We want to add an elliptical cross trainer to our home fitness range, for people who exercise in a spare room. We plan on 2,000 a year from our own maker, a steel fabricator that also moulds plastics and rubber but cannot dip PVC.

1. It carries users of up to 135 kg. One may stand with full weight on one pedal, anywhere in its travel, without bending or tipping the machine.
2. With everything moving, it stays within 1,700 mm long, 1,000 mm wide and 1,850 mm high.
3. The stride lies between 400 and 630 mm. It has at least three settings, spread over 100 mm or more, changed by hand without tools. Any catch releases with less than 30 N.
4. The foot rises and falls by 180 to 260 mm in every setting.
5. The gap between the pedals is 90 mm at most, so that the hips stay straight.
6. There are handles that move with the feet and grips that stay still. Each takes a pull of 400 N. The still grips read the heart rate.
7. Resistance is set at the console. At 60 turns a minute the lightest level takes 25 W or less and the hardest 250 W or more. The motion must not stall between steps.
8. It runs from our standard adapter: 9 V, 2 A, with a 5.5 x 2.1 mm plug.
9. It weighs 130 kg at most, for a two-person delivery. One person can wheel it about, lifting no more than 550 N.
10. It stands firm on a floor that is 5 mm out of level.
11. It lives indoors at 5 to 40 °C, with sweat and dust. Fast-turning parts are out of reach.

## Design

**What one foot does to the machine**

A 135 kg user weighs 1,324 N. I size for 1,500 N on one pedal, a margin of 13%. Every turn of the crank repeats the load, so stresses must stay well below yield.

**Getting a 560 mm stride from a small crank**

| Choice | Option | Sized at the brief's limits | Result |
|---|---|---|---|
| Foot path | Pedal bar on the crank, front end on rollers | Throw is half the stride, about 280 mm. A 100 mm change of stride means moving two rotating crank pins by 50 mm | Rejected |
| | Pedal hung from a swing arm that a small crank rocks | Throw of 68 mm. Stride changes by sliding a collar 40 mm | Chosen |
| Flywheel | On the crankshaft | Needs 8.3² = 69 times the inertia for the same energy | Rejected |
| | Belt driven, about 8.3 times crank speed | 290 mm diameter | Chosen |
| Brake | Friction pad | 250 W at 52 rad/s is 4.8 N·m, or 33 N on the rim, all of it wearing the pad | Rejected |
| | Magnets near an aluminium ring | No contact; drag follows the gap | Chosen |

The swing arm hangs from a hub 1,068 mm up and is 758 mm long. A 282 mm link joins the crank pin to a collar on the arm. With the collar in its three holes the arm swings through 34.1, 38.0 and 43.6 degrees. The arm's foot then travels 2 x 758 x sin(half the angle) = 445, 494 and 563 mm.

The pedal bar pivots on the arm's foot. The shoe stands about 427 mm behind this pivot, and a hanger from the same crank pin holds the bar 289 mm ahead of it. The crank's 136 mm of rise becomes about 136 x 427/289 = 201 mm at the shoe, plus the rise of the arm itself. I estimate 219 to 229 mm in total.

**Carrying the lever's load**

The lever multiplies the foot load. The arm's foot carries 1,500 x (427 + 289)/289 = 3,700 N.

- Pedal bar: 70 x 40 x 4 tube. 1,500 x 427 = 640 N·m on 9,500 mm³ gives 67 MPa.
- Pivot axle: a 50 mm bar through the post, with 30 mm journals. At the journal shoulder, 3,700 x 60/2,650 = 84 MPa before the link's force; about 105 MPa with it, by estimate.
- Swing tube: 38 x 5, about 150 MPa by estimate.
- Handle: 32 x 2 tube. A 400 N pull acts up to 500 mm beyond the stub, at the end of the branch, so 400 x 500/1,330 = 150 MPa.

All four are S355 steel. The still grips are one bent 32 x 2 tube in S235. A pull at the top of a grip twists the crossbar with 400 x 248 = 99 N·m, which is 37 MPa of shear.

**A stride lock that does not rattle**

A pin that slides freely into a hole leaves play, and the load reverses every turn. So the pin runs in a threaded gland. Screwed down, the gland's cone seats in the hole's countersink and presses the tube against the collar's plastic liners. The user unscrews the knob two turns and pulls it 7 mm. The spring has 1.98 N/mm and is compressed 5 mm at rest, so the pull grows from 10 to 24 N.

**Flywheel and magnets**

The cast flywheel weighs about 15 kg, with a rim 20 mm deep. With 0.2 kg·m² at 52 rad/s it stores about 270 J, while one turn at 250 W and 60 rpm takes 250 J. That should carry the pedals through their dead centres.

Six ferrite magnets sit on a curved steel carrier, 2.5 mm from the ring at the hardest level. A geared motor winds a rope to swing the carrier 8 degrees away. Its worm holds the setting without current. Screen and motor draw 5 + 3 = 8 W of the adapter's 18 W.

**Pieces, materials and processes at 2,000 a year**

| Family | Material | Process | What it asks of the shape |
|---|---|---|---|
| Frame, arms, links, bars | S355 tube; S235 for mast and cover supports | Saw, cope, drill, MIG weld, powder coat | Stock sections, room for the torch |
| Handles, still grips | S355, S235 tube | CNC bend, weld | Straights between bends |
| Plates, lugs, cranks | S235, S355 | Laser cut; cranks broached and slit | Flat outlines |
| Crankshaft | 42CrMo4 | Turn, mill | Squares for the cranks, a keyway |
| Flywheel | Cast iron | Sand cast, turn | Draft, stock on machined faces |
| Crank pulley, lifting handle | PA6-GF30 | Injection mould | Ribs; slides for the belt grooves |
| Housing, console, discs | ABS | Injection mould | Walls of about 2 to 4 mm, draft |
| Pedals | PP | Injection mould | Ribs down to a steel plate |
| Handle coat, pads, plugs | EPDM | Mould | Ribs that grip the tubes |

PVC dipping is not available, so 2 mm of rubber is moulded over each finished handle.

The main bought parts are the sealed ball bearings, a 6 PJ 1753 belt, magnets, the gear motor, a 10 inch screen, levelling feet and fasteners.

**Order of assembly**

1. Weld and coat the frame, then bolt on the stabilisers, feet and lifting handle.
2. Fit the spine cover and mast, then the crankshaft and pulley.
3. Fit the motor and idler. Slide the flywheel into its open slots with the belt hung on it, then tension the belt with the idler's jack screw.
4. Fit the magnet carrier, cranks, housing shells and console.
5. Add the discs, links and hangers, then the swing arms with their collars, the pedal bars, the pedals and the handles.

The foot of each arm is screwed in, not welded, so that the collar can slide on and come off for new liners.

**Check against the brief**

| No. | Verdict |
|---|---|
| 1 | Standing strength: met by hand sums, highest estimate 150 MPa against the 355 MPa yield of S355; a load test is still to be done. Fatigue isn't shown: the welds and the axle's 1 mm root radius must be worked out before release. Tipping: holds by estimate, to be tested. The heel reaches 297 mm behind the rear feet, so 1,500 N tips with 446 N·m. The machine's 1,265 N acts at least 570 mm ahead of them by estimate, 721 N·m. Sideways, the pedals stay inside the feet |
| 2 | Met: about 1,530 long with the heel at its rearmost, 910 wide, 1,685 high with a handle at its highest |
| 3 | Stride met: 445, 494 and 563 mm at the arm's foot; pull 24 N at most. The force at the knob's rim that loosens the tightened gland is still to be worked out; if it reaches 30 N, the knob must be wider |
| 4 | Estimated at 219 to 229 mm; to be measured |
| 5 | Met: 75 mm |
| 6 | Strength met by hand sums, 150 of 355 MPa at the worst place; heart rate to be tested |
| 7 | Estimated at 20 W and 280 W; to be tested, with the smoothness |
| 8 | Met: 5.5 x 2.1 mm socket; screen and motor take 8 of the 18 W, which leaves 10 W for the console board |
| 9 | Mass 129 kg by the volumes of the parts, 1 under, but without finger guards, weld metal and paint. Lift about 450 N by estimate. Both to be weighed |
| 10 | Met: with a foot run out 5 mm, its stud still fills the nut's 13 mm thread |
| 11 | Reach met: belt, flywheel and brake are enclosed. The bearings are sealed; sweat, dust and 5 to 40 °C are to be tested |

**Where I gave ground**

I kept the axle, frame, arms and pedal bars heavy against fatigue, so the flywheel had to give way. A rim 50 mm deep would store about 120 J more, but the machine would weigh 136 kg, 6 over. The 20 mm rim saves 7 kg; the smoothness is to be tested with it. The machine must be weighed complete, as 136 - 7 = 129 kg leaves only 1 kg for guards, weld metal and paint. Any excess must come off lightly loaded steel parts, such as the flywheel plates. The slow links and hangers run outside the housing, so their joints can be touched. They could crush a child's fingers, so safety is missed here. The gaps must be worked out through a full turn in every setting, and any that closes on a finger needs a moulded guard. The heel margin against tipping rests on an estimated centre of mass, so it belongs in the first load test. For this margin the rear feet stand 1,108 mm behind the front ones. A beam 100 mm shorter would save about 1 kg, but the heel would then tip with 1,500 x 0.397 = 595 N·m against about 600.

The model that follows has no finger guards yet. They hold up its release because people could be hurt.

design.py (build123d, millimetres) builds the pieces and their assembly, and ends with product, the parts list, where each made piece names the folder of its shop programs. Its other words: bodies: what moves as one, the first standing still; joins: how the copies of a body hold; joints: a tree, each at 0 in the pose drawn; stops: copies that meet at the end of a range; loops: pins that close a linkage; couples: gears, screws, belts and cables; springs: their two ends; cables: drawn only; order: each copy with the way it comes from, and how far; show: about six seconds of the product at work; carries: the load of its use; yearly: how many are made in a year; spec: the ratings, loads, sizes and flows of such a product. Part 1 of 3:

FILE: design.py
"""Elliptical cross trainer with hanging pedals, belt drive and eddy-current brake."""
from cmath import phase, rect
from collections import namedtuple
from functools import cache
from math import acos, cos, degrees, radians, sin, sqrt, tan

from build123d import *

# A point of the side view is a complex number: forward + up j.

# Base
BASE_Z, BASE_H, BASE_WALL, BASE_R, WALL, TUBE_R = 45, 40, 4, 8, 3, 6
BASE_TOP = BASE_Z + BASE_H / 2
STAB_L, STAB_W, REAR_Y, FRONT_Y = 614, 100, -738, 370
BEAM_W, BEAM_R, BEAM_PLATE = 120, 15, 8
BEAM_Y = (REAR_Y + STAB_W / 2 + BEAM_PLATE, FRONT_Y - STAB_W / 2 - BEAM_PLATE)
BASE_BOLTS = (-40, 0, 40)
FOOT_X, FOOT_D, FOOT_H = 262, 68, 15.6
WHEEL, WHEEL_X, WHEEL_D, WHEEL_W = 460 + 40j, 180, 70, 26
FORK_T, FORK_GAP, FORK_H = 3, 27, 24
LIFT_W, LIFT_OUT, LIFT_LIP, LIFT_TOP = 260, 62, 30, 56
LIFT_SCREW, LIFT_FLOOR, LIFT_RIB, LIFT_FAN = (100, 11), 4, (150, 2.8, 26), (35, 90, 135)  # a screw at the root of each leg, and the ribs through its boss
BOOT_Y, BOOT_L, BOOT_SCREW = -238, 22, 38

# Frame inside the covers
POST_W, POST_WALL, POST_R, POST_Y, POST_TOP = 80, 6, 9, -15, 1140
POST_REAR, POST_FRONT = POST_Y - POST_W / 2, POST_Y + POST_W / 2
SOLE_W, SOLE_Y, SOLE_T = 104, (-145, 60), 12  # spreads the post's load to the beam's side walls
SOLE_TOP = BASE_TOP + SOLE_T
ARM_W, ARM_H, BRACE_W, BRACE_RUN = 60, 80, 40, 170
STAY_W, STAY_R, STAY_ANGLES = 30, 205, (-40, 70)
HOUSING_D, HOUSING_X, MAIN_X, SHAFT_D = 90, 47, 30, 35
TAB_Y, TAB_TOP = -110, 160
PLATE_T = 5

# Linkage
HUB, CRANK = POST_Y + 1068j, 285 + 828j
THROW, CRANK_POSE = 68, 72
SWING_X, SWING_L, SWING_D, SWING_WALL = 158, 758, 38, 5
STUD = 226 + 62j  # on the swing arm: down the tube, and ahead of it
LINK_L, LINK_X, HANGER_L, HANGER_X = 282, 141, 572, 163
ROD_W, ROD_T = 30, 15
HUB_D, HUB_BORE, HUB_X, HUB_L, HUB_SEATS, HUB_RING = 62, 39.5, 96, 104, (98, 172), 13
AXLE_D, AXLE_END, AXLE_ROOT = 50, 184.5, 1
BIG_EYE, BIG_W, BIG_RING, SMALL_EYE, SMALL_W, SMALL_RING = 50, 20, 9, 44, 40, 11
PLUG_D, PLUG_FROM, PLUG_L, PLUG_SCREWS = 27.5, 17, 110, (50, 88)
CRANK_X, CRANK_T, SQUARE, DISC_SCREWS, END_T = 67, 20, 28, ((20, -24), (20, 24), (-47, 12)), 4
CRANK_TAIL, TAIL_W, SLIT, PINCH_X = -54, 44, 2, -34
CRANK_OUT = CRANK_X + CRANK_T
PIN_D, PIN_FOOT, PIN_NECK, PIN_END = 25, (42, 33), 30, HANGER_X + BIG_RING / 2 - 0.5

# Stride collar; places are measured down the swing tube
SLEEVE_D, SLEEVE_WALL, SLEEVE_AT, SLEEVE_L, LINER_LIP = 58, 5, 196, 418, 4
LINER_SCREWS, LINER_FIT, LINER_SEAT, LINER_L = (8, SLEEVE_L - 8), 0.1, 5, 18
KNOB_AT, HOLE_PITCH, STOP_AT = 269, 20, 284
STRIDE_TRAVEL, PULL, UNLOCK = 2 * HOLE_PITCH, 7, 720  # the knob is unscrewed two turns, then pulled
LUG_T, LUG_ROOT = 12, (202, 240)
BARREL_R, BARREL_L, NOSE_R, GLAND_R, SPRING_R, KNOB_R = 20, 26, 12, 17, 33, 55  # from the tube's axis
NOSE_D, SINK_D, GLAND_HEX, GLAND_HEAD = 12, 18, 19, 11
LOCK_SPRING = {"wire": 1, "outer": 11, "active_coils": 5, "free_length": 24, "fitted_length": 19}
KNOB_D, KNOB_H, KNOB_RIM = 48, 40, 4
COLLAR_AT, COLLAR_L, COLLAR_D, COLLAR_EARS = 287, 90, 74, ((-36, -31), (-36, 31))

# Handles; a bent piece is a list of (straight, bend angle, bend radius)
GRIP_D, GRIP_COAT, HANDLE_LEAN = 32, 2, 18
STUB_X, STUB_ANGLE, STUB_L, STUB_WALL, HANDLE_FROM, HANDLE_SCREWS = 128, 48, 130, 2.7, 58, (72, 114)
HANDLE_HOLE, CORE_D, CORE_AT, CORE_L = 6.4, 27.7, 3, 64  # ISO 273 fine series for M6
HANDLE_PATH = [(197, 50, 70), (278, 0, 0)]
LOOP_AT, LOOP_ANGLE, LOOP_FROM = 30, -69, 7
LOOP_PATH = [(103, 74, 55), (131, 59, 55), (135, 0, 0)]
FIXED_X, FIXED_LEG, FIXED_R, FIXED_Z, FIXED_LEAN = 103, 198, 50, 1131, 10
FIXED_PATH = [(FIXED_LEG, 90, FIXED_R), (2 * (FIXED_X - FIXED_R), 90, FIXED_R), (FIXED_LEG, 0, 0)]
FIXED_Y, CHEEK_X, CHEEK_T = -76, 23, 6
PULSE_D, PULSE_SLEEVE, PULSE_L, PULSE_T, PULSE_ARC, PULSE_AT = 35.5, 135, 96, 0.6, 50, 64
GRIP_COLLAR, COLLAR_NECK = (46, 8), (36, 9)  # the neck, inside the head cover

# Pedal bar, with the foot eye as origin
BAR_W, BAR_H, BAR_WALL, BAR_R, BAR_START = 70, 40, 4, 8, -560 - 135j
BAR_PATH = [(254, 17, 120), (556, 0, 0)]
FORK_REACH, BAR_LUG_T, BUSH_LIP, FORK_PLAY = 30, 4, 2.5, 0.4
LUG_X = SMALL_W / 2 + BUSH_LIP + FORK_PLAY / 2
PEDAL_W, PEDAL_GAP, HEEL, TOE, NECK, NECK_W = 194, 75, -600, -260, -116, 85
PEDAL_IN = SWING_X - (PEDAL_GAP + PEDAL_W) / 2
SKIRT, DECK, RIM, PEDAL_WALL = -141, -95, -48, 3
TREAD, TREAD_T = -465, 3
TREAD_TOP = BAR_START.imag + BAR_H / 2 + TREAD_T
PEDAL_SCREWS = [(TREAD + u, y) for u in (-48, 48) for y in (-45, 80)]
PAD_AT, PAD_L, PAD_W, PAD_T = -427, 254, 134, 5
PAD_STUDS = [(u, y) for u in (-84, 0, 84) for y in (-22, 22)]
COVER_SPAN, COVER_Z, COVER_SCREWS = (-121, 252), (-68, -15), (110, 220)

# Drive and brake
FLY, FLY_D, FLY_W, FLY_END, RING_T, RING_W, RING_GLUE = 215 + 285j, 290, 66, 58, 3, 50, 0.2
FLY_SEAT, FLY_NUT = 47, 6
PULLEY_D, PINION_D, BELT_X, BELT_W, BELT_T = 340, 40, 49, 14, 2
RIBS, RIB_PITCH, RIB_ANGLE, RIB_DEPTH, RIB_ROOT = 6, 2.34, 40, 2.3, 0.4  # ISO 9982 profile PJ
PULLEY_W, PULLEY_T, PULLEY_PCD, PULLEY_LIP, PULLEY_RIB, PULLEY_BORE, SHRINK_FIT = 20, 4, 76, 3, 3, 56, 0.05
PULLEY_X = BELT_X - PULLEY_W / 2
KEY_W, KEY_H, KEY_L, KEY_DEPTH, KEY_X = 10, 8, 18, 5, 56.5  # DIN 6885 A
IDLER, IDLER_D, IDLER_W, TAKE_UP, SLOT_H = FLY + (-2 + 80j), 56, 19, 30, 12.4
JACK_L, JACK_AT, JACK_BLOCK, JACK_WINDOW = 50, -30, (25.6, 12, 8), (66, 26)
TRIGGER_R, SENSOR_R, SENSOR_SCREW = 100, 108, 11  # the magnet passes one end of the reed, as its middle is blind
MAGNET_GAP, MAGNET_T, CARRIER_W, CARRIER_T, CARRIER_FROM, BRAKE_OPEN = 2.5, 8, 40, 4, 52, 8
CARRIER_R = FLY_D / 2 + RING_GLUE + RING_T + MAGNET_GAP + MAGNET_T + CARRIER_T / 2
CARRIER_PATH = [(12, 73, CARRIER_R), (10, -35, 15), (56, 0, 0)]
TIE_D, PIVOT_D, STOP_Y, CABLE_Y, SEAT_T = 12, 17, 92, 66, 2
BRAKE_SPRING = {"wire": 1.5, "outer": 24, "active_coils": 7, "free_length": 85, "fitted_length": 72}
SHELF_L, SHELF_W, SHELF_T, DRUM_D = 110, 66, 4, 24
MOTOR_SCREWS = [(x, y) for x in (-26, -12) for y in (20, 98)]

# Covers
SHELL_HALF, SHELL_WALL, SHELL_TOP, SHELL_FOOT, SHOULDER = 76, 3.5, 1148, 45, 24
CROWN_Y, CROWN_R = 200, 9600
SHELL_OUTLINE = [(-296, -20, 30), (208, -20, 30), (425, 165, 130), (488, 740, 900), (488, 1010, 170), (135, SHELL_TOP, 250), (-64, SHELL_TOP, 60), (-64, 235, 30)]
SPINE_W, SPINE_Y, SPINE_DEPTH, KNEE_Z, NOSE_Y, HEAD_Z = 100, -70, 20, 237, -226, 1107
SPINE_SCREWS = (380, 940)
RIM_SCREWS = [(-43, 1009, 180), (-43, 712, 180), (-43, 422, 180), (TAB_Y, 145, 135)]  # y, z, the way its notch opens
SHELL_BOLTS = [(170, 1080), (440, 940), (410, 440), (370, 195)]
LAP_IN, LAP_H, LAP_FROM, PLATE_SCREW = 2, 3, 72, (200, 100)
RIM_FLOOR, JACK = 54, (60, 95)
HEAD_W, HEAD_Y, HEAD_H, HEAD_SCREW = 106, (-100, 12), 52, 30
DISC_D, DISC_X, DISC_H, CONE_X, CONE_D = 370, 81, 20, 127, (62, 80)
HUB_COLLAR = (72, 20)

# Mast and console
MAST_W, MAST_T, MAST_Z, MAST_TOP, CONSOLE_TILT = 80, 40, 1000, 1398, 30
MAST_Y = POST_FRONT + MAST_T / 2
MAST_SCREWS = [(x, z) for x in (-22, 22) for z in (1020, 1120)]
CONSOLE_W, CONSOLE_H, CHIN, FACE, BACK, MOUNT_Y, MOUNT_T = 262, 255, 15, 12, 24, 102, 3
MOUNT_SCREWS = [(x, y) for x in (-50, 50) for y in (-40, 40)]
CASE_SCREWS = [(x, y) for x in (-119, 119) for y in (20, 240)]
SCREEN, SCREEN_BODY, SCREEN_Y, LENS = (246, 160), (226, 140), 89, (246, 76, 2)
PANE_Z, TAPE_T, TAPE_W = FACE - 0.8, 0.5, 8  # the foam tape lets case and glass expand apart
DIGITS_Y, DIGITS_X, BOARD, BOARD_Z = 210, (-68, 0, 68), (220, 66, 1.6), 0.4
PLUG_Y, PLUGS = -23, {"power": -84, "motor": -62, "speed": 20, "pulse": 56, "screen": 82}
BOARD_SCREWS = [(x, y) for x in (-104, 0, 104) for y in (-28, 28)]

CLIP_Y, CLIPS = POST_FRONT + 8, [(-22, 920), (22, 920), (22, 200)]

PRESS, SLIP, BARB = 0.01, 0.01, 0.6  # a bearing's seat, tight or easy; what a soft plug's rib stands into its tube
PITCH = {3: 0.5, 4: 0.7, 5: 0.8, 6: 1, 8: 1.25, 10: 1.5, 12: 1, 18: 1.5}
BEARINGS = {6006: (30, 38.2, 55, HUB_RING), 6202: (15, 21.4, 35, SMALL_RING), 6204: (20, 28.6, 47, 14), 6207: (35, 47, 72, 17), 6902: (15, 19.2, 28, 7), 6905: (25, 28.8, 42, BIG_RING)}
UP, DOWN = (Align.CENTER, Align.CENTER, Align.MIN), (Align.CENTER, Align.CENTER, Align.MAX)
CUT = Mode.SUBTRACT
X, Y, Z = Vector(1, 0, 0), Vector(0, 1, 0), Vector(0, 0, 1)
Bore = namedtuple("Bore", "at along d depth kind", defaults=["drill"])  # kind: drill, tap, sink or cope


# ---------------------------------------------------------------- shared features

def xy(point):
    return point.real, point.imag


def polar(length, angle):
    return rect(length, radians(angle))


def bearing_of(point):
    return degrees(phase(point))


def walk(moves):
    """The end of a bent path that starts along +X, and its heading there."""
    point, heading = 0j, 0
    for straight, angle, radius in moves:
        point += polar(straight, heading) + polar(2 * radius * sin(radians(abs(angle) / 2)), heading + angle / 2)
        heading += angle
    return point, heading


def bent(section, moves):
    with BuildPart() as p:
        with BuildLine():
            end, way = Vector(), X
            for straight, angle, radius in moves:
                leg = Line(end, end + way * straight)
                if angle:
                    leg = JernArc(leg @ 1, way, radius, angle)
                end, way = leg @ 1, leg % 1
        with BuildSketch(Plane.YZ):
            add(section)
        sweep()
    return p.part


def ring(d, wall):
    with BuildSketch() as s:
        Circle(d / 2)
        Circle(d / 2 - wall, mode=CUT)
    return s.sketch


def hollow(w, h, wall=WALL, r=TUBE_R):
    with BuildSketch() as s:
        RectangleRounded(w, h, r)
        RectangleRounded(w - 2 * wall, h - 2 * wall, r - wall, mode=CUT)
    return s.sketch


def outline(corners, inset=0):
    """A polygon of (x, y, corner radius)."""
    with BuildSketch() as s:
        with BuildLine():
            Polyline([c[:2] for c in corners], close=True)
        make_face()
        for x, y, r in corners:
            if r:
                fillet(s.vertices().sort_by_distance((x, y, 0))[0], r)
        if inset:
            offset(amount=-inset, kind=Kind.INTERSECTION)
    return s.sketch


def drill(bores):
    for b in bores:
        with Locations(Plane(b.at, z_dir=b.along)):
            Cylinder(b.d / 2, b.depth, align=UP, mode=CUT)
            if b.kind == "sink":
                Cone(SINK_D / 2, 0, SINK_D / 2, align=UP, mode=CUT)


def sawn(section, start, end, bores=()):
    """A length of stock along Z, with its holes and copes."""
    with BuildPart() as p:
        with BuildSketch(Plane.XY.offset(start)):
            add(section)
        extrude(amount=end - start)
        drill(bores)
    return p.part


def turned(steps, bores=(), taps=(), edge=0.5):
    """A round piece along Z from 0. Steps and bores: (diameter, length); taps: (end 0 or 1, thread, depth)."""
    with BuildPart() as p:
        with BuildSketch(Plane.XZ):
            for rows, mode in ((steps, Mode.ADD), (bores, CUT)):
                z = 0
                for d, length in rows:
                    with Locations((0, z)):
                        Rectangle(d / 2, length, align=Align.MIN, mode=mode)
                    z += length
        revolve(axis=Axis.Z)
        rims = p.edges().filter_by(GeomType.CIRCLE).group_by(Axis.Z)
        chamfer(rims[0] + rims[-1], edge)
        for end, d, depth in taps:
            at, way = Z * end * sum(length for _, length in steps), Z * (1 - 2 * end)
            drill([Bore(at, way, d, depth), Bore(at, way, d - PITCH[d], depth + 3 * PITCH[d])])
    return p.part


def spun(corners):
    """A solid about Z from an outline of (r, z, corner radius)."""
    with BuildPart() as p:
        with BuildSketch(Plane.XZ):
            add(outline(corners))
        revolve(axis=Axis.Z)
    return p.part


def peg(at, z0, z1, d, mode=Mode.ADD, draft=1):
    """A boss or pocket of diameter d at z0 that widens toward z1."""
    with Locations(Plane((*at, z0), z_dir=Z * (z1 - z0))):
        Cone(d / 2, d / 2 + abs(z1 - z0) * tan(radians(draft)), abs(z1 - z0), align=UP, mode=mode)


def holes(places, d, z0=-200, z1=200):
    drill([Bore((*at, z0), Z, d, z1 - z0) for at in places])


def downward(x, y, z, angle=0):
    return Plane((x, y, z), x_dir=X.rotate(Axis.Z, angle), z_dir=-Z)


def cup(w, h, r, high, edge, inset=0, at=(0, 0), draft=1.5):
    """A drafted block on z = 0 with a rounded top edge."""
    with BuildPart() as p:
        with BuildSketch(), Locations(at):
            RectangleRounded(w - 2 * inset, h - 2 * inset, r - inset)
        extrude(amount=high - inset, taper=draft)
        if edge > inset:
            fillet(p.edges().group_by(Axis.Z)[-1], edge - inset)
    return p.part


# ---------------------------------------------------------------- the linkage in its pose

def meet(a, ra, b, rb):
    """The lower crossing of two circles."""
    d = abs(b - a)
    t = (ra * ra - rb * rb + d * d) / (2 * d)
    return a + (b - a) / d * complex(t, -sqrt(ra * ra - t * t))


def pose(point, angle=0):
    """A frame in the side view; its Z points to the right."""
    return Plane.YZ.location * Location(xy(point), angle)


def on(body, s, x, at=0j, turn=0, inward=False):
    """A place x from the middle on side s, with Z outward or inward."""
    return body * Pos(*xy(at), s * x) * Rot(0, 0, turn) * Rot(180 * ((s < 0) != inward), 0, 0)


def lengthwise(body, x, at=0, x_dir=-Z):
    """A place with Z along the body's X."""
    return body * Plane((at, 0, x), x_dir=x_dir, z_dir=X).location


def facing(at, way):
    return Plane(at, z_dir=way).location


def direction(place, way=Z):
    return (place * Pos(way)).position - place.position


BAR_END, BAR_RISE = BAR_START + walk(BAR_PATH)[0], walk(BAR_PATH)[1]
BAR_EYE = BAR_END + polar(FORK_REACH, BAR_RISE)
BAR_DROP = -(BAR_END * polar(1, -BAR_RISE)).imag - BAR_H / 2  # from the foot eye down to the bar
SIDE, SIDES = pose(0j), (-1, 1)
crank, swing, link, bar, hanger, pin = {}, {}, {}, {}, {}, {}
for s in SIDES:
    crank[s] = pose(CRANK, CRANK_POSE + 90 * (s + 1))
    pin[s] = CRANK + polar(-s * THROW, CRANK_POSE)
    stud = meet(HUB, abs(STUD), pin[s], LINK_L)
    lean = bearing_of((stud - HUB) / STUD)
    foot = HUB + polar(SWING_L, lean)
    front = meet(foot, abs(BAR_EYE), pin[s], HANGER_L)
    swing[s], link[s] = pose(HUB, lean), pose(stud, bearing_of(pin[s] - stud))
    bar[s], hanger[s] = pose(foot, bearing_of((front - foot) / BAR_EYE)), pose(front, bearing_of(pin[s] - front))
STUB_TURN = 189 + HANDLE_LEAN  # from the swing tube round to the plane of the handle

CARRIER = FLY + complex(CARRIER_R, -CARRIER_PATH[0][0]) * polar(1, CARRIER_FROM)
BRAKE = CARRIER - polar(PIVOT_D / 2, CARRIER_FROM + 90)
TAIL_Z = (CARRIER + walk(CARRIER_PATH)[0] * polar(1, CARRIER_FROM + 90)).imag
TAIL_TOP = TAIL_Z + CARRIER_T / 2
TIES = [BRAKE, complex(STOP_Y, TAIL_Z - (CARRIER_T + TIE_D) / 2), BRAKE + (complex(STOP_Y, TAIL_TOP + TIE_D / 2) - BRAKE) * polar(1, -BRAKE_OPEN)]
SHELF_Z = TAIL_TOP + 2 * SEAT_T + BRAKE_SPRING["fitted_length"]
DRUM = complex(CABLE_Y + DRUM_D / 2, SHELF_Z + SHELF_T + 26)
DRUM_TURN = round(BRAKE_OPEN * (BRAKE.real - CABLE_Y) / (DRUM_D / 2))
PLATE_OUT, SHAFT = BEAM_W / 2 + PLATE_T, crank[1] * Rot(0, 0, 45)
SHELL_SEATS = [*((xy(CRANK + polar(STAY_R, a)), STAY_W / 2) for a in STAY_ANGLES), (PLATE_SCREW, PLATE_OUT)]
FIXED = Pos(0, FIXED_Y, FIXED_Z) * Rot(90 + FIXED_LEAN, 0, 0) * Pos(-FIXED_X, FIXED_LEG + FIXED_R) * Rot(0, 0, -90)
CONSOLE = Pos(0, MAST_Y, MAST_TOP) * Rot(90 - CONSOLE_TILT, 0, 0) * Pos(0, -MOUNT_Y, BACK + MOUNT_T)


# ---------------------------------------------------------------- base and frame

STAB_BORES = [*(Bore((STAB_W / 2, 0, z), -X, 9, 10) for z in BASE_BOLTS), *(Bore((-STAB_W / 2, 0, z), X, 15, 12) for z in BASE_BOLTS),
              *(Bore((0, -BASE_H / 2, s * FOOT_X), Y, 13, 12) for s in SIDES)]
LIFT_BORES = [Bore((LIFT_SCREW[1] - STAB_W / 2, BASE_H / 2, s * LIFT_SCREW[0]), -Y, 5, 10, "tap") for s in SIDES]


def make_front_stabiliser():
    return sawn(hollow(STAB_W, BASE_H, BASE_WALL, BASE_R), -STAB_L / 2, STAB_L / 2, STAB_BORES)


def make_rear_stabiliser():
    return sawn(hollow(STAB_W, BASE_H, BASE_WALL, BASE_R), -STAB_L / 2, STAB_L / 2, STAB_BORES + LIFT_BORES)


def end_cap(w, h, wall, r):
    def bore(grow):
        return RectangleRounded(w - 2 * (wall - grow), h - 2 * (wall - grow), r - wall + grow)

    with BuildPart() as p:
        add(cup(w, h, r, 3, 1.5))
        with BuildSketch(downward(0, 0, 0)):
            bore(0)
        extrude(amount=12, taper=0.6)
        with BuildSketch(downward(0, 0, -3), downward(0, 0, -8)):
            bore(BARB)
        extrude(amount=3, taper=15)
        add(cup(w - 2 * wall - 4, h - 2 * wall - 4, 2, 12, 0).moved(Pos(0, 0, -12)), mode=CUT)
    return p.part


def barbed(r, starts):
    """The ribs of a round plug in a bore of radius r, from its flange downward."""
    return [corner for z in starts for corner in ((r + 0.01 * z, z, 0), (r + BARB, z, 0), (r + 0.01 * (z - 2.5), z - 2.5, 0))]


@cache
def make_stabiliser_cap():
    return end_cap(STAB_W, BASE_H, BASE_WALL, BASE_R)


BEAM_BORES = [Bore((s * BOOT_SCREW, BASE_H / 2, BEAM_Y[1] - BOOT_Y), -Y, 4, 10, "tap") for s in SIDES]


def make_beam():
    return sawn(hollow(BEAM_W, BASE_H, BASE_WALL, BEAM_R), 0, BEAM_Y[1] - BEAM_Y[0], BEAM_BORES)


BEAM_PLATE_BORES = [Bore((x, 0, BEAM_PLATE), -Z, 8, BEAM_PLATE + 6, "tap") for x in BASE_BOLTS]


@cache
def make_beam_plate():
    with BuildPart() as p:
        with BuildSketch():
            RectangleRounded(BEAM_W, BASE_H, BEAM_R)
        extrude(amount=BEAM_PLATE)
        drill(BEAM_PLATE_BORES)
    return p.part


def make_sole_plate():
    with BuildPart() as p:
        with BuildSketch():
            RectangleRounded(SOLE_W, SOLE_Y[1] - SOLE_Y[0], 15)
        extrude(amount=SOLE_T)
    return p.part

POST_BORES = [Bore((POST_W / 2, 0, HUB.imag), -X, AXLE_D + 0.2, POST_W + 20),
              *(Bore((s * POST_W / 2, y - POST_Y, z), -s * X, 4, 12, "tap") for y, z, _ in RIM_SCREWS[:3] for s in SIDES),
              *(Bore((x, POST_W / 2, z), -Y, 6, 13, "tap") for x, z in MAST_SCREWS),
              *(Bore((0, s * POST_W / 2, z), -s * Y, d, 13) for z in SPINE_SCREWS for s, d in ((1, 12), (-1, 4.5)))]


def make_post():
    return sawn(hollow(POST_W, POST_W, POST_WALL, POST_R), SOLE_TOP, POST_TOP, POST_BORES)


ARM_L = CRANK.real - POST_FRONT

ARM_BORES = [Bore((0, ARM_W / 2, ARM_L), -Y, HOUSING_D, ARM_W + 35, "cope"),
             *(Bore((0, ARM_W / 2, ARM_L - SENSOR_R + s * SENSOR_SCREW), -Y, 3, 10, "tap") for s in SIDES)]
ARM_SPAN = (0, ARM_L - 20)


def make_crank_arm():
    return sawn(hollow(ARM_H, ARM_W, POST_WALL, POST_R), *ARM_SPAN, ARM_BORES)


STAY_SPAN = (42, STAY_R + 10)
STAY_BORES = [Bore((0, STAY_W, 0), -Y, HOUSING_D, 3 * STAY_W, "cope"), *(Bore((0, s * STAY_W / 2, STAY_R), -s * Y, 4, 10, "tap") for s in SIDES)]


@cache
def make_cover_stay():
    return sawn(hollow(STAY_W, STAY_W), *STAY_SPAN, STAY_BORES)


BRACE_L = BRACE_RUN * sqrt(2)


def make_brace():
    with BuildPart() as p:
        add(sawn(hollow(BRACE_W, BRACE_W), -BRACE_W, BRACE_L + BRACE_W))
        split(bisect_by=Plane((0, 0, 0), z_dir=(1, 0, 1)))
        split(bisect_by=Plane((0, 0, BRACE_L), z_dir=(1, 0, -1)))
    return p.part


TAB_BORES = [Bore((s * MAST_W / 2, 0, RIM_SCREWS[3][1] - SOLE_TOP), -s * X, 4, 10, "tap") for s in SIDES]


def make_cover_tab():
    return sawn(hollow(MAST_W, MAST_T, BASE_WALL, BASE_R), 0, TAB_TOP - SOLE_TOP, TAB_BORES)


def make_bearing_housing():  # two bearings 6207
    seat = HOUSING_X - MAIN_X
    return turned([(HOUSING_D, 2 * HOUSING_X)], [(72 - PRESS, seat), (65, 2 * MAIN_X), (72 - PRESS, seat)])


AXLE_TAPS = [(0, 10, 24), (1, 10, 24)]


def make_pivot_axle():
    journal, shoulder = (30 - SLIP, AXLE_END - HUB_SEATS[0]), (37, HUB_SEATS[0] - HUB_X + 1)
    with BuildPart() as p:
        add(turned([journal, shoulder, (AXLE_D, 2 * HUB_X - 2), shoulder, journal], taps=AXLE_TAPS, edge=1.5))
        fillet([e for e in p.edges().filter_by(GeomType.CIRCLE) if abs(2 * e.radius - journal[0]) < 0.1 and abs(e.center().Z - AXLE_END) < HUB_SEATS[1]], AXLE_ROOT)
    return p.part


PLATE_BORES = [Bore((*PLATE_SCREW, PLATE_T), -Z, 4, PLATE_T + 4, "tap")]


@cache
def make_flywheel_plate():
    with BuildPart() as p:
        with BuildSketch():
            add(outline([(110, 42, 5), (250, 42, 5), (355, 420, 20), (74, 480, 15), (74, 380, 40)]))
            with Locations([xy(t) for t in TIES]):
                Circle(3.3, mode=CUT)
            with Locations(xy(FLY + 65)):  # open to the front, for the flywheel's axle
                SlotCenterToCenter(130, SLOT_H, mode=CUT)
            with Locations(xy(IDLER + (JACK_AT + TAKE_UP / 2) / 2)):
                SlotCenterToCenter(TAKE_UP / 2 - JACK_AT, SLOT_H, mode=CUT)
            with Locations(xy(IDLER + JACK_AT)):
                Rectangle(*JACK_WINDOW, align=(Align.MAX, Align.CENTER), mode=CUT)
        extrude(amount=PLATE_T)
        drill(PLATE_BORES)
    return p.part


JACK_BORES = [Bore((0, 0, JACK_BLOCK[2]), -Z, 5, JACK_BLOCK[2] + 5, "tap")]


def make_jack_block():
    with BuildPart() as p:
        Box(*JACK_BLOCK, align=UP)
        drill(JACK_BORES)
    return p.part


def make_motor_shelf():
    with BuildPart() as p:
        with BuildSketch():
            add(outline([(-SHELF_W / 2, 0, 0), (SHELF_W / 2, 0, 0), (SHELF_W / 2, SHELF_L, 6), (-SHELF_W / 2, SHELF_L, 6)]))
        extrude(amount=SHELF_T)
        holes(MOTOR_SCREWS, 4.5)
        holes([(0, CABLE_Y - POST_FRONT)], 8)
    return p.part


FORK_REACH_Y = WHEEL.real - FRONT_Y - STAB_W / 2


@cache
def make_wheel_cheek():
    drop = WHEEL.imag - BASE_Z
    with BuildPart() as p:
        with BuildSketch():
            add(outline([(0, -FORK_H / 2, 0), (FORK_REACH_Y + 14, drop - FORK_H / 2, 11), (FORK_REACH_Y + 14, drop + FORK_H / 2, 11), (0, FORK_H / 2, 0)]))
        extrude(amount=FORK_T / 2, both=True)
        holes([(FORK_REACH_Y, drop)], 8.4)
    return p.part


@cache
def make_wheel():
    r, w = WHEEL_D / 2, WHEEL_W / 2
    half = [(6.35, w, 0), (9, w, 0), (9.2, 1.6, 0.5), (r - 3, 1.6, 0.5), (r - 2.85, w - 2, 0), (r - 0.4, w - 2, 1)]
    return spun([(6.2, 0, 0), *half, (r, 0, 0), *((a, -z, c) for a, z, c in reversed(half))])


@cache
def make_wheel_bush():
    return turned([(12, FORK_GAP)], [(8.2, FORK_GAP)], edge=0.3)


@cache
def lifting_body(inset):
    with BuildPart() as p:
        with BuildSketch():
            w = LIFT_W / 2
            add(outline([(w, 0, 10), (w - 25, LIFT_LIP, 12), (25 - w, LIFT_LIP, 12), (-w, 0, 10), (25 - w, -LIFT_OUT, 25), (w - 25, -LIFT_OUT, 25)], inset))
        extrude(amount=LIFT_TOP - inset, taper=1.5)
        with BuildSketch(downward(0, -17, LIFT_TOP)):
            SlotOverall(180 + 2 * inset, 30 + 2 * inset)
        extrude(amount=LIFT_TOP, taper=1.5, mode=CUT)
        fillet(p.faces().sort_by(Axis.Z)[-1].edges(), 7 - inset)
        for s in SIDES:
            peg((s * LIFT_SCREW[0], LIFT_SCREW[1]), BASE_H + LIFT_FLOOR * (1 - inset / 3), LIFT_TOP, 10.5 + 2 * inset, CUT)
    return p.part


def lifting_notches():
    """Room for the stabiliser, and for the fingers under the bar."""
    with BuildPart() as p:
        with BuildSketch(Plane.YZ):
            add(outline([(-0.5, 0, 0), (LIFT_LIP + 5, 0, 0), (LIFT_LIP + 5, BASE_H, 0), (0, BASE_H, BASE_R - 1)]))
            Polygon((-8, 0), (-LIFT_OUT - 5, 34), (-LIFT_OUT - 5, 0), align=None)
        extrude(amount=LIFT_W / 2 + 5, both=True)
        with BuildSketch(Plane.XZ):
            add(outline([(-102, 0, 0), (102, 0, 0), (80, 26, 20), (-80, 26, 20)]))
        extrude(amount=LIFT_OUT + 5, both=True)
    return p.part


def make_lifting_handle():
    with BuildPart() as core:
        add(lifting_body(3))
        for s in SIDES:
            for angle in LIFT_FAN:
                with BuildSketch(downward(s * LIFT_SCREW[0], LIFT_SCREW[1], LIFT_TOP, s * angle)):
                    Rectangle(*LIFT_RIB[:2])
                extrude(amount=LIFT_RIB[2], taper=0.6, mode=CUT)
        fillet([e for e in core.edges() if e.bounding_box().max.Z > BASE_H + 1], 1)  # roots of the ribs and bosses
    with BuildPart() as p:
        add(lifting_body(0))
        add(core.part, mode=CUT)
        add(lifting_notches(), mode=CUT)
        holes([(s * LIFT_SCREW[0], LIFT_SCREW[1]) for s in SIDES], 5.5)
    return p.part


def boot_body(inset):
    with BuildPart() as p:
        with BuildSketch(Plane.XZ):
            w, h = BEAM_W / 2 + 4 - inset, BASE_H / 2 + 4 - inset
            add(outline([(-w - 0.8, 0, 0), (w + 0.8, 0, 0), (w, h, BEAM_R + 4 - inset), (-w, h, BEAM_R + 4 - inset)]))
        extrude(amount=BOOT_L / 2, both=True)
    return p.part


def make_beam_boot():
    with BuildPart() as p:
        with BuildSketch():
            Rectangle(2 * BEAM_W, BOOT_L - 0.2)
        extrude(amount=BASE_H, taper=1)
        add(boot_body(0), mode=Mode.INTERSECT)
        add(boot_body(4), mode=CUT)
        holes([(s * BOOT_SCREW, 0) for s in SIDES], 4.5)
    return p.part


# ---------------------------------------------------------------- mast, fixed grips and console

MAST_L = MAST_TOP - MAST_Z
MAST_BORES = [Bore((x, s * MAST_T / 2, z - MAST_Z), -s * Y, d, 10) for x, z in MAST_SCREWS for s, d in ((1, 12), (-1, 6.6))]


def make_mast():
    with BuildPart() as p:
        add(sawn(hollow(MAST_W, MAST_T), 0, MAST_L + MAST_T, MAST_BORES))
        split(bisect_by=Plane((0, 0, MAST_L), z_dir=Y.rotate(Axis.X, -CONSOLE_TILT)))
    return p.part


def make_console_plate():
    with BuildPart() as p:
        with BuildSketch():
            RectangleRounded(120, 104, 8)
        extrude(amount=MOUNT_T)
        holes(MOUNT_SCREWS, 5.5)
        holes([(0, 0)], 24)
    return p.part


def mast_boot_body(inset):
    return cup(101, 62, 12, 46, 7, inset, draft=2)


def make_mast_boot():
    with BuildPart() as p:
        add(mast_boot_body(0))
        add(mast_boot_body(2.5), mode=CUT)
        with BuildSketch():
            RectangleRounded(MAST_W - 2 * BARB, MAST_T - 2 * BARB, TUBE_R - BARB)
        extrude(amount=50, mode=CUT)
    return p.part


def on_grip(point, way, d):
    back = FIXED.inverse()
    return Bore((back * Pos(point)).position, direction(back, way), d, 8)


FIXED_BORES = [*(on_grip((s * HEAD_SCREW, FIXED_Y, FIXED_Z + GRIP_D / 2), -Z, 3.4) for s in SIDES), on_grip((0, FIXED_Y, FIXED_Z + GRIP_D / 2), -Z, 7),
               *(Bore((PULSE_AT, y, s * GRIP_D / 2), -s * Z, 5, 8) for y in (0, 2 * FIXED_X) for s in SIDES)]


def make_fixed_grip():  # both grips are bent from one tube
    with BuildPart() as p:
        add(bent(ring(GRIP_D, 2), FIXED_PATH))
        drill(FIXED_BORES)
    return p.part


@cache
def make_grip_cheek():
    with BuildPart() as p:
        with BuildSketch():
            add(outline([(POST_REAR, 1090, 0), (POST_REAR, POST_TOP, 0), (FIXED_Y, FIXED_Z, 0), (FIXED_Y - 15, FIXED_Z - 15, 0), (FIXED_Y - 15, 1108, 3),
                         (POST_REAR - 10, 1108, 1), (POST_REAR - 10, 1096, 0)]))
            with Locations((FIXED_Y, FIXED_Z)):
                Circle(GRIP_D / 2 + 0.15, mode=CUT)
        extrude(amount=CHEEK_T / 2, both=True)
    return p.part


PULSE_BORES = [Bore((0, s * PULSE_D / 2, PULSE_AT), -s * Y, 2, 8) for s in SIDES]  # they hold the leads clear of the steel


@cache
def make_grip_sleeve():
    return sawn(ring(PULSE_D, 2), 0, PULSE_SLEEVE, PULSE_BORES)


@cache
def make_pulse_plate():
    with BuildPart() as p:
        with BuildSketch(Plane.XZ), Locations((PULSE_D / 2 + PULSE_T / 2, 0)):
            Rectangle(PULSE_T, PULSE_L)
        revolve(axis=Axis.Z, revolution_arc=PULSE_ARC)
    return p.part


@cache
def make_grip_collar():  # its neck grips the straight of the tube, and its mouth clears the bend
    r, h, bore = GRIP_COLLAR[0] / 2, GRIP_COLLAR[1], GRIP_D / 2 - BARB
    neck, depth = COLLAR_NECK[0] / 2, COLLAR_NECK[1]
    return spun([(bore, -depth, 0), (neck - 0.1, -depth, 0), (neck, 0, 0), (r, 0, 0), (r - 0.1, 2.5, 1), (bore + 4.3, 4, 2), (bore + 3.8, h, 1.5), (bore + 1.5, h, 0), (bore + 0.8, -1, 0), (bore, -1, 0)])


def plug_head(grow=0):
    r = GRIP_D / 2 + grow
    return [(0, 7 + grow, 0), (r - 5, 7 + grow, 8), (r, 2 + grow, 1.5), (r, 0, 0)]


@cache
def make_tube_plug():
    r = GRIP_D / 2
    return spun([*plug_head(), (r - 2, 0, 0), *barbed(r - 2, (-3, -8)), (r - 2.12, -12, 0), (r - 4, -12, 0), (r - 4.3, 4, 4), (0, 4, 0)])


@cache
def console_body(high, inset):
    w = CONSOLE_W / 2
    with BuildPart() as p:
        with BuildSketch():
            add(outline([(w, 0, 12), (w, CONSOLE_H, 12), (-w, CONSOLE_H, 12), (-w, 0, 12), (0, -CHIN - 4, 400)], inset))
        extrude(amount=high - inset, taper=2)
        fillet(p.edges().group_by(Axis.Z)[-1], (4 if high == FACE else 10) - inset)
        if high == BACK:
            for at in CASE_SCREWS:
                peg(at, 3 - inset, BACK, 7.5 + 2 * inset, CUT)
    return p.part


def make_console_front():
    with BuildPart() as p:
        add(console_body(FACE, 0))
        add(console_body(FACE, 3), mode=CUT)
        with BuildSketch(Plane.XY.offset(PANE_Z - TAPE_T)), Locations((0, SCREEN_Y)):
            RectangleRounded(SCREEN[0] + 1, SCREEN[1] + 1, 7.5)
        extrude(amount=FACE, mode=CUT)
        with BuildSketch(Plane.XY.offset(PANE_Z)), Locations((0, DIGITS_Y)):
            RectangleRounded(LENS[0] + 1, LENS[1] + 1, 5.5)
        extrude(amount=FACE, mode=CUT)
        with BuildSketch():
            with Locations((0, SCREEN_Y)):
                RectangleRounded(SCREEN_BODY[0] + 1, SCREEN_BODY[1] + 1, 2)
            with Locations([(x, DIGITS_Y) for x in DIGITS_X]):
                RectangleRounded(52, 21, 1)
        extrude(amount=FACE, mode=CUT)
        for places, z in ((CASE_SCREWS, 0), ([(x, y + DIGITS_Y) for x, y in BOARD_SCREWS], BOARD_Z)):
            for at in places:
                peg(at, z, FACE - 2, 6)
            holes(places, 2.3, 0, FACE - 3)
    return p.part


def make_console_back():
    mounts = [(x, y + MOUNT_Y) for x, y in MOUNT_SCREWS]
    with BuildPart() as p:
        add(console_body(BACK, 0))
        add(console_body(BACK, 3), mode=CUT)
        for at in mounts:
            peg(at, BACK - 10, BACK - 2, 12)
        holes(mounts, 6)
        holes(CASE_SCREWS, 3.2)
        holes([(0, MOUNT_Y)], 31)
    return p.part


def make_lens():
    with BuildPart() as p:
        with BuildSketch():
            RectangleRounded(*LENS[:2], 5)
        extrude(amount=LENS[2])
    return p.part


def make_screen_tape():  # closed-cell acrylic foam, adhesive on both faces
    with BuildPart() as p:
        with BuildSketch():
            RectangleRounded(*SCREEN, 7)
            RectangleRounded(SCREEN[0] - 2 * TAPE_W, SCREEN[1] - 2 * TAPE_W, 3, mode=CUT)
        extrude(amount=TAPE_T)
    return p.part


def make_board():
    with BuildPart() as p:
        Box(*BOARD, align=UP)
        holes(BOARD_SCREWS, 3.2)
    return p.part


# ---------------------------------------------------------------- housing

@cache
def shell_body(inset):
    """The right half of the housing, with y and z of the product along X and Y."""
    with BuildPart() as p:
        with BuildSketch():
            add(outline(SHELL_OUTLINE, inset))
        extrude(amount=SHELL_HALF + 5, taper=2)
        with Locations((CROWN_Y, SHELL_TOP / 2, SHELL_HALF - CROWN_R)):
            Cylinder(CROWN_R - inset, 2 * SHELL_TOP, rotation=(90, 0, 0), mode=Mode.INTERSECT)
        fillet(p.faces().sort_by(Axis.Z)[-1].edges(), SHOULDER - inset)
        for y, z, angle in RIM_SCREWS:
            with BuildSketch(downward(y, z, SHELL_HALF, angle)), Locations((20, 0)):
                SlotCenterToCenter(40, 13 + 2 * inset)
            extrude(amount=SHELL_HALF - RIM_FLOOR + inset, taper=2, mode=CUT)
        for at, seat in [*((at, 0) for at in SHELL_BOLTS), *SHELL_SEATS]:
            peg(at, seat + SHELL_WALL - inset, SHELL_HALF + 1, 13 + 2 * inset, CUT)
    return p.part


@cache
def shell_notches():
    """Openings in the rim for spine cover, head cover, mast and beam."""
    y, nose = SPINE_Y + SPINE_DEPTH + 2, NOSE_Y + SPINE_DEPTH + 2
    with BuildPart() as p:
        for corners, high in (([(nose, 40), (nose, BASE_TOP), (y, KNEE_Z), (y, HEAD_Z + 10), (-300, HEAD_Z + 10), (-300, 40)], SPINE_W / 2 + 0.5),
                              ([(-90, HEAD_Z - 2), (HEAD_Y[1] + 2, HEAD_Z - 2), (HEAD_Y[1] + 2, SHELL_TOP + 9), (-90, SHELL_TOP + 9)], HEAD_W / 2 + 0.5),
                              ([(0, POST_TOP - 9), (POST_FRONT + MAST_T + 2, POST_TOP - 9), (POST_FRONT + MAST_T + 2, SHELL_TOP + 9), (0, SHELL_TOP + 9)], MAST_W / 2 + 1),
                              ([(-310, -30), (FRONT_Y, -30), (FRONT_Y, BASE_TOP + 2), (-310, BASE_TOP + 2)], BEAM_W / 2 + 1)):
            with BuildSketch():
                Polygon(*corners, align=None)
            extrude(amount=high, taper=1)
    return p.part


@cache
def shell():
    with BuildPart() as p:
        add(shell_body(0))
        add(shell_body(SHELL_WALL), mode=CUT)
        split(bisect_by=Plane((0, SHELL_FOOT, 0), z_dir=Y))
        split(bisect_by=Plane((BOOT_Y + BOOT_L / 2 + 1, 0, 0), z_dir=X))
        add(shell_notches(), mode=CUT)
        for y, z, _ in RIM_SCREWS:
            peg((y, z), POST_W / 2, RIM_FLOOR - 1, 10)
        holes([c[:2] for c in RIM_SCREWS] + [at for at, _ in SHELL_SEATS], 4.5)
        holes([xy(HUB)], AXLE_D + 4)
        holes([xy(CRANK)], 2 * THROW + 66)
    return p.part


def shell_lap(play, high):
    """The strip along the top and front seam in which one shell laps into the other."""
    with BuildPart() as p:
        with BuildSketch():
            add(outline(SHELL_OUTLINE, LAP_IN + 0.1 - play))
            add(outline(SHELL_OUTLINE, SHELL_WALL + 5 * play), mode=CUT)
            with Locations((LAP_FROM - 5 * play, LAP_FROM - 5 * play)):
                Rectangle(SHELL_TOP, SHELL_TOP, align=Align.MIN, mode=Mode.INTERSECT)
        extrude(amount=high)
    return p.part


def make_right_shell():
    with BuildPart() as p:
        add(shell())
        add(shell_lap(0, -LAP_H))
        peg(JACK, SHELL_HALF - 0.5, SHELL_HALF - 5, 18)
        holes([JACK], 8.2)
        holes(SHELL_BOLTS, 4.5)
    return p.part


def make_left_shell():
    with BuildPart() as p:
        add(shell())
        add(shell_lap(0.2, LAP_H + 0.3), mode=CUT)
        for at in SHELL_BOLTS:
            peg(at, 14, SHELL_WALL - 1, 8.4)
        holes(SHELL_BOLTS, 3.4)
    return mirror(p.part, Plane.XZ)


SPINE_LINE = [(BASE_TOP + 1, NOSE_Y), (KNEE_Z, SPINE_Y), (HEAD_Z - 1, SPINE_Y)]


def spine_body(inset):
    w = SPINE_W / 2 - inset
    with BuildPart() as p:
        for z, y in SPINE_LINE:
            with BuildSketch(Plane.XZ.offset(-z)), Locations((0, -y)):
                add(outline([(-w, -SPINE_DEPTH, 0), (w, -SPINE_DEPTH, 0), (w - 0.5, -inset, 6 - inset), (0.5 - w, -inset, 6 - inset)]))
        loft(ruled=True)
    return p.part


def make_spine_cover():
    with BuildPart() as p:
        add(spine_body(0))
        add(spine_body(3), mode=CUT)
        for z in SPINE_SCREWS:
            peg((0, z), -POST_REAR, -SPINE_Y - 2, 9)
        holes([(0, z) for z in SPINE_SCREWS], 3.4, 0, -SPINE_Y - 3)
    return p.part


HEAD_SCREWS = [(s * HEAD_SCREW, FIXED_Y) for s in SIDES]
HEAD_FLOOR = FIXED_Z + GRIP_D / 2 - HEAD_Z + 2.5


@cache
def head_body(inset):
    rear, front, top, w = HEAD_Y[0] + inset, HEAD_Y[1] - inset, HEAD_H - inset, HEAD_W / 2 - inset
    with BuildPart() as p:
        with BuildSketch(Plane.YZ):
            add(outline([(rear, 0, 0), (front, 0, 0), (front - 1.5, top, 6 - inset), (rear + 1.5, top, 20 - inset)]))
        extrude(amount=w, both=True)
        with BuildSketch(Plane.XZ):
            add(outline([(-w, 0, 0), (w, 0, 0), (w - 3, 2 * top, 0), (3 - w, 2 * top, 0)]))
        extrude(amount=2 * HEAD_W, both=True, mode=Mode.INTERSECT)
        fillet([e for e in p.edges() if e.center().Z > 1 and abs(e.center().X) > w / 2], 4 - inset)
        for at in HEAD_SCREWS:
            peg(at, HEAD_FLOOR - inset, HEAD_H, 9 + 2 * inset, CUT)
    return p.part

def head_notches():
    """Openings for the fixed grips, and for the post."""
    r, z = COLLAR_NECK[0] / 2 + 0.3, FIXED_Z - HEAD_Z
    with BuildPart() as p:
        with BuildSketch(Plane.YZ):
            add(outline([(FIXED_Y - r - 1.2, 0, 0), (FIXED_Y + r + 1.2, 0, 0), (FIXED_Y + r, z + r, r - 0.5), (FIXED_Y - r, z + r, r - 0.5)]))
        extrude(amount=HEAD_W, both=True)
        Box(HEAD_W - 2 * COLLAR_NECK[1] - 4, 4 * HEAD_W, 4 * HEAD_H, mode=CUT)
        add(cup(POST_W + 4, 20, 3, POST_TOP - HEAD_Z + 1, 0, at=(0, HEAD_Y[1])))
    return p.part

def make_head_cover():
    with BuildPart() as p:
        add(head_body(0))
        add(head_body(2.5), mode=CUT)
        add(head_notches(), mode=CUT)
        holes(HEAD_SCREWS, 4.5)
    return p.part


DISC_FLOOR = CRANK_OUT - DISC_X + 3


@cache
def disc_body(inset):
    r, cone = DISC_D / 2, CONE_X - DISC_X
    dome = (r * r + (DISC_H - 5) ** 2) / (2 * (DISC_H - 5))
    with BuildPart() as p:
        with BuildSketch(Plane.XZ):
            with BuildLine():
                rim = Polyline((0, DISC_H - inset), (0, 0), (r - inset, 0), (r - inset - 0.2, 5 - inset))
                RadiusArc(rim @ 0, rim @ 1, dome - inset)
            make_face()
        revolve(axis=Axis.Z)
        with Locations((THROW, 0)):
            add(spun([(0, 0, 0), (CONE_D[1] / 2 + 2 - inset, 0, 0), (CONE_D[0] / 2 - inset, cone - inset, 4 - inset), (0, cone - inset, 0)]))
        for at in DISC_SCREWS:
            peg(at, DISC_FLOOR - inset, cone, 11 + 2 * inset, CUT)
    return p.part


@cache
def make_crank_disc():
    with BuildPart() as p:
        add(disc_body(0))
        add(disc_body(3), mode=CUT)
        holes(DISC_SCREWS, 5.5)
        holes([(THROW, 0)], PIN_NECK + 1)
    return p.part


@cache
def make_hub_collar():
    r, h, bore = HUB_COLLAR[0] / 2, HUB_COLLAR[1], AXLE_D / 2 - BARB
    return spun([(r, 0, 0), (r - 1, h, 4), (bore, h, 0), (bore + 0.12, h - 12, 0), (bore + 2.2, h - 12, 0), (bore + 2.5, h - 2.5, 0), (r - 3.4, h - 2.5, 1.5), (r - 2.5, 0, 0)])


@cache
def make_hub_cap():
    r, bore = HUB_D / 2 - 1, BEARINGS[6006][2] / 2
    trim = [(16, 8.2, 0), (16.3, 7.2, 0), (19.2, 6.5, 0), (19.5, 7.3, 0)]
    return spun([(0, 9, 0), (9, 9, 40), *trim, (r - 0.1, 4, 2), (r, 0, 0), (bore, 0, 0), *barbed(bore, (-2, -6)), (bore - 0.09, -9, 0), (bore - 2, -9, 0), (bore - 2.3, 2.6, 1), (9, 6.5, 37), (0, 6.5, 0)])


# ---------------------------------------------------------------- drive and brake

SHAFT_END = CRANK_OUT - 0.5
SHAFT_TAPS = [(0, 10, 24), (1, 10, 24)]
SHAFT_SQUARE, SQUARE_L = SQUARE - 0.05, CRANK_T


def crankshaft_blank():  # from bar that is sold quenched and tempered
    journal = (SHAFT_D + PRESS, SHAFT_END - MAIN_X)
    return turned([journal, (42, 2 * MAIN_X), journal], taps=SHAFT_TAPS)


def make_crankshaft():
    with BuildPart() as p:
        add(crankshaft_blank())
        with BuildSketch(Plane.XY, Plane.XY.offset(2 * SHAFT_END - SQUARE_L)):
            Circle(20)
            Rectangle(SHAFT_SQUARE, SHAFT_SQUARE, mode=CUT)
        extrude(amount=SQUARE_L, mode=CUT)
        with BuildSketch(Plane.YZ.offset(SHAFT_D / 2 - KEY_DEPTH)), Locations((0, SHAFT_END + KEY_X)):
            SlotOverall(KEY_L, KEY_W, rotation=90)
        extrude(amount=KEY_H, mode=CUT)
    return p.part


STACK_X = MAIN_X + BEARINGS[6207][3]
FLANGE_Z, FLANGE_T, KEYWAY_TO = PULLEY_X + PULLEY_W - STACK_X, 6, SHAFT_D / 2 + 3.3
FLANGE_BORES = [Bore((*xy(polar(PULLEY_PCD / 2, a)), FLANGE_Z + FLANGE_T), -Z, 6, FLANGE_T + 6, "tap") for a in range(30, 360, 60)]


def pulley_hub_blank():  # the tight fit carries 400 Nm; the key backs it up
    length = CRANK_X - STACK_X
    return turned([(46, 1.5), (PULLEY_BORE, FLANGE_Z - 1.5), (92, FLANGE_T), (PULLEY_BORE, length - FLANGE_Z - FLANGE_T)], [(SHAFT_D + PRESS - SHRINK_FIT, length)])


def make_pulley_hub():
    with BuildPart() as p:
        add(pulley_hub_blank())
        Box(KEYWAY_TO, KEY_W, 100, align=(Align.MIN, Align.CENTER, Align.CENTER), mode=CUT)
        drill(FLANGE_BORES)
    return p.part


def make_shaft_spacer():
    return turned([(46, CRANK_X - STACK_X)], [(SHAFT_D + 0.2, CRANK_X - STACK_X)])


GROOVES = [(k - (RIBS - 1) / 2) * RIB_PITCH for k in range(RIBS)]


def belt_grooves(r, middle):
    flank = RIB_ROOT / 2 + RIB_DEPTH * tan(radians(RIB_ANGLE / 2))
    for z in (middle + offset for offset in GROOVES):
        add(spun([(r, z - flank, 0), (r, z + flank, 0), (r - RIB_DEPTH, z + RIB_ROOT / 2, 0), (r - RIB_DEPTH, z - RIB_ROOT / 2, 0)]), mode=CUT)


TRIGGER = polar(TRIGGER_R, -120)  # the magnet for the speed sensor, between two ribs


def make_crank_pulley():
    r, web = PULLEY_D / 2, PULLEY_W - PULLEY_T
    lip = [(0, 0), (r + PULLEY_LIP, 0), (r + PULLEY_LIP, 1.8), (r, 2.5)]
    with BuildPart() as p:
        add(spun([*((a, z, 0) for a, z in lip), *((a, PULLEY_W - z, 0) for a, z in reversed(lip))]))
        belt_grooves(r, PULLEY_W / 2)
        peg((0, 0), web, 0, PULLEY_D - 11, CUT)
        add(spun([(49, PULLEY_RIB, 0), (51.5, PULLEY_RIB, 0), (51.7, web, 0), (48.8, web, 0)]))
        with BuildSketch(downward(0, 0, web)), PolarLocations(108, 12, 15):
            Rectangle(116, 2.8)
        extrude(amount=web - PULLEY_RIB - 1, taper=1)
        peg(xy(TRIGGER), PULLEY_RIB, web, 15)
        holes([xy(TRIGGER)], 10.2, PULLEY_RIB, PULLEY_RIB + 5)
        peg(xy(TRIGGER), web, PULLEY_RIB + 5, 8, CUT)
        holes([(0, 0)], PULLEY_BORE + 0.3)
        holes([b.at[:2] for b in FLANGE_BORES], 6.4)
    return p.part


CRANK_BORES = [Bore((*at, CRANK_T), -Z, 5, CRANK_T + 5, "tap") for at in DISC_SCREWS] + [
    Bore((PINCH_X, TAIL_W / 2, CRANK_T / 2), -Y, 11, TAIL_W / 2), Bore((PINCH_X, -TAIL_W / 2, CRANK_T / 2), Y, 10, TAIL_W / 2 + 6, "tap")]
SQUARE_CORNERS = [xy(polar(SQUARE / sqrt(2), a)) for a in range(0, 360, 90)]


def crank_blank():
    with BuildPart() as p:
        with BuildSketch():
            half = [(CRANK_TAIL, TAIL_W / 2, 6), (PINCH_X + 10, TAIL_W / 2, 3), (-12, 37, 14), (THROW + 28, 28, 26)]
            add(outline([(x, -y, r) for x, y, r in half] + half[::-1]))
        extrude(amount=CRANK_T)
        holes([(0, 0)], SQUARE - 0.5)
        holes([(THROW, 0)], PIN_NECK + 0.4)
    return p.part


@cache
def make_crank():  # the pinch screw draws the slit shut, onto all four flats of the shaft
    with BuildPart() as p:
        add(crank_blank())
        with BuildSketch():
            Polygon(*SQUARE_CORNERS, align=None)
            Rectangle(-CRANK_TAIL, SLIT, align=(Align.MAX, Align.CENTER))
        extrude(amount=CRANK_T, mode=CUT)
        drill(CRANK_BORES)
    return p.part


PIN_TAPS = [(1, 8, 18)]


@cache
def make_crank_pin():
    shoulder = LINK_X - BIG_RING / 2
    return turned([(PIN_NECK, CRANK_T + 3), PIN_FOOT, (PIN_NECK, shoulder - CRANK_OUT - PIN_FOOT[1]), (PIN_D - SLIP, PIN_END - shoulder)], taps=PIN_TAPS, edge=1)


@cache
def make_end_plate():
    return make_washer(10.5, 38, END_T)


FLY_HUB, FLY_WEB, FLY_RIM, FLY_BORE = 50, 18, 250, 22


def flywheel_side():
    """The cast face from hub to rim."""
    return [(FLY_HUB / 2 + 1, FLY_W / 2 + 2, 0), (FLY_HUB / 2 + 2, FLY_WEB / 2, 8), (FLY_RIM / 2 - 1, FLY_WEB / 2, 8), (FLY_RIM / 2 + 1, FLY_W / 2, 4)]


def make_flywheel():
    r, side = PINION_D / 2, flywheel_side()
    with BuildPart() as p:
        add(spun([(0, FLY_END, 0), (r, FLY_END, 0), (r, FLY_W / 2 + 2, 0), *side, (FLY_D / 2, FLY_W / 2, 0), (FLY_D / 2, -FLY_W / 2, 0),
                  *[(a, -z, c) for a, z, c in reversed(side)], (r, -FLY_W / 2 - 2, 0), (r, -FLY_END, 0), (0, -FLY_END, 0)]))
        belt_grooves(r, BELT_X)
        holes([(0, 0)], FLY_BORE)
        drill([Bore(Z * s * FLY_END, -s * Z, 28 - PRESS, FLY_END - FLY_SEAT) for s in SIDES])  # two bearings 6902
    return p.part


def make_brake_ring():
    return sawn(ring(FLY_D + 2 * (RING_GLUE + RING_T), RING_T), -RING_W / 2, RING_W / 2)


FLY_AXLE_END, FLY_JOURNAL, RELIEF = PLATE_OUT + FLY_NUT, 6.5, (10.4, 2)


def make_flywheel_axle():  # threads M12 x 1
    end = [(12, FLY_AXLE_END - FLY_SEAT - FLY_JOURNAL - RELIEF[1]), RELIEF, (15 - SLIP, FLY_JOURNAL)]
    return turned([*end, (19, 2 * FLY_SEAT), *end[::-1]], edge=0.8)


IDLER_X, IDLER_TAPS, IDLER_GROOVE = BELT_X - BEARINGS[6204][3] / 2, [(0, 8, 16)], (19, 1.3)  # groove for a ring DIN 471
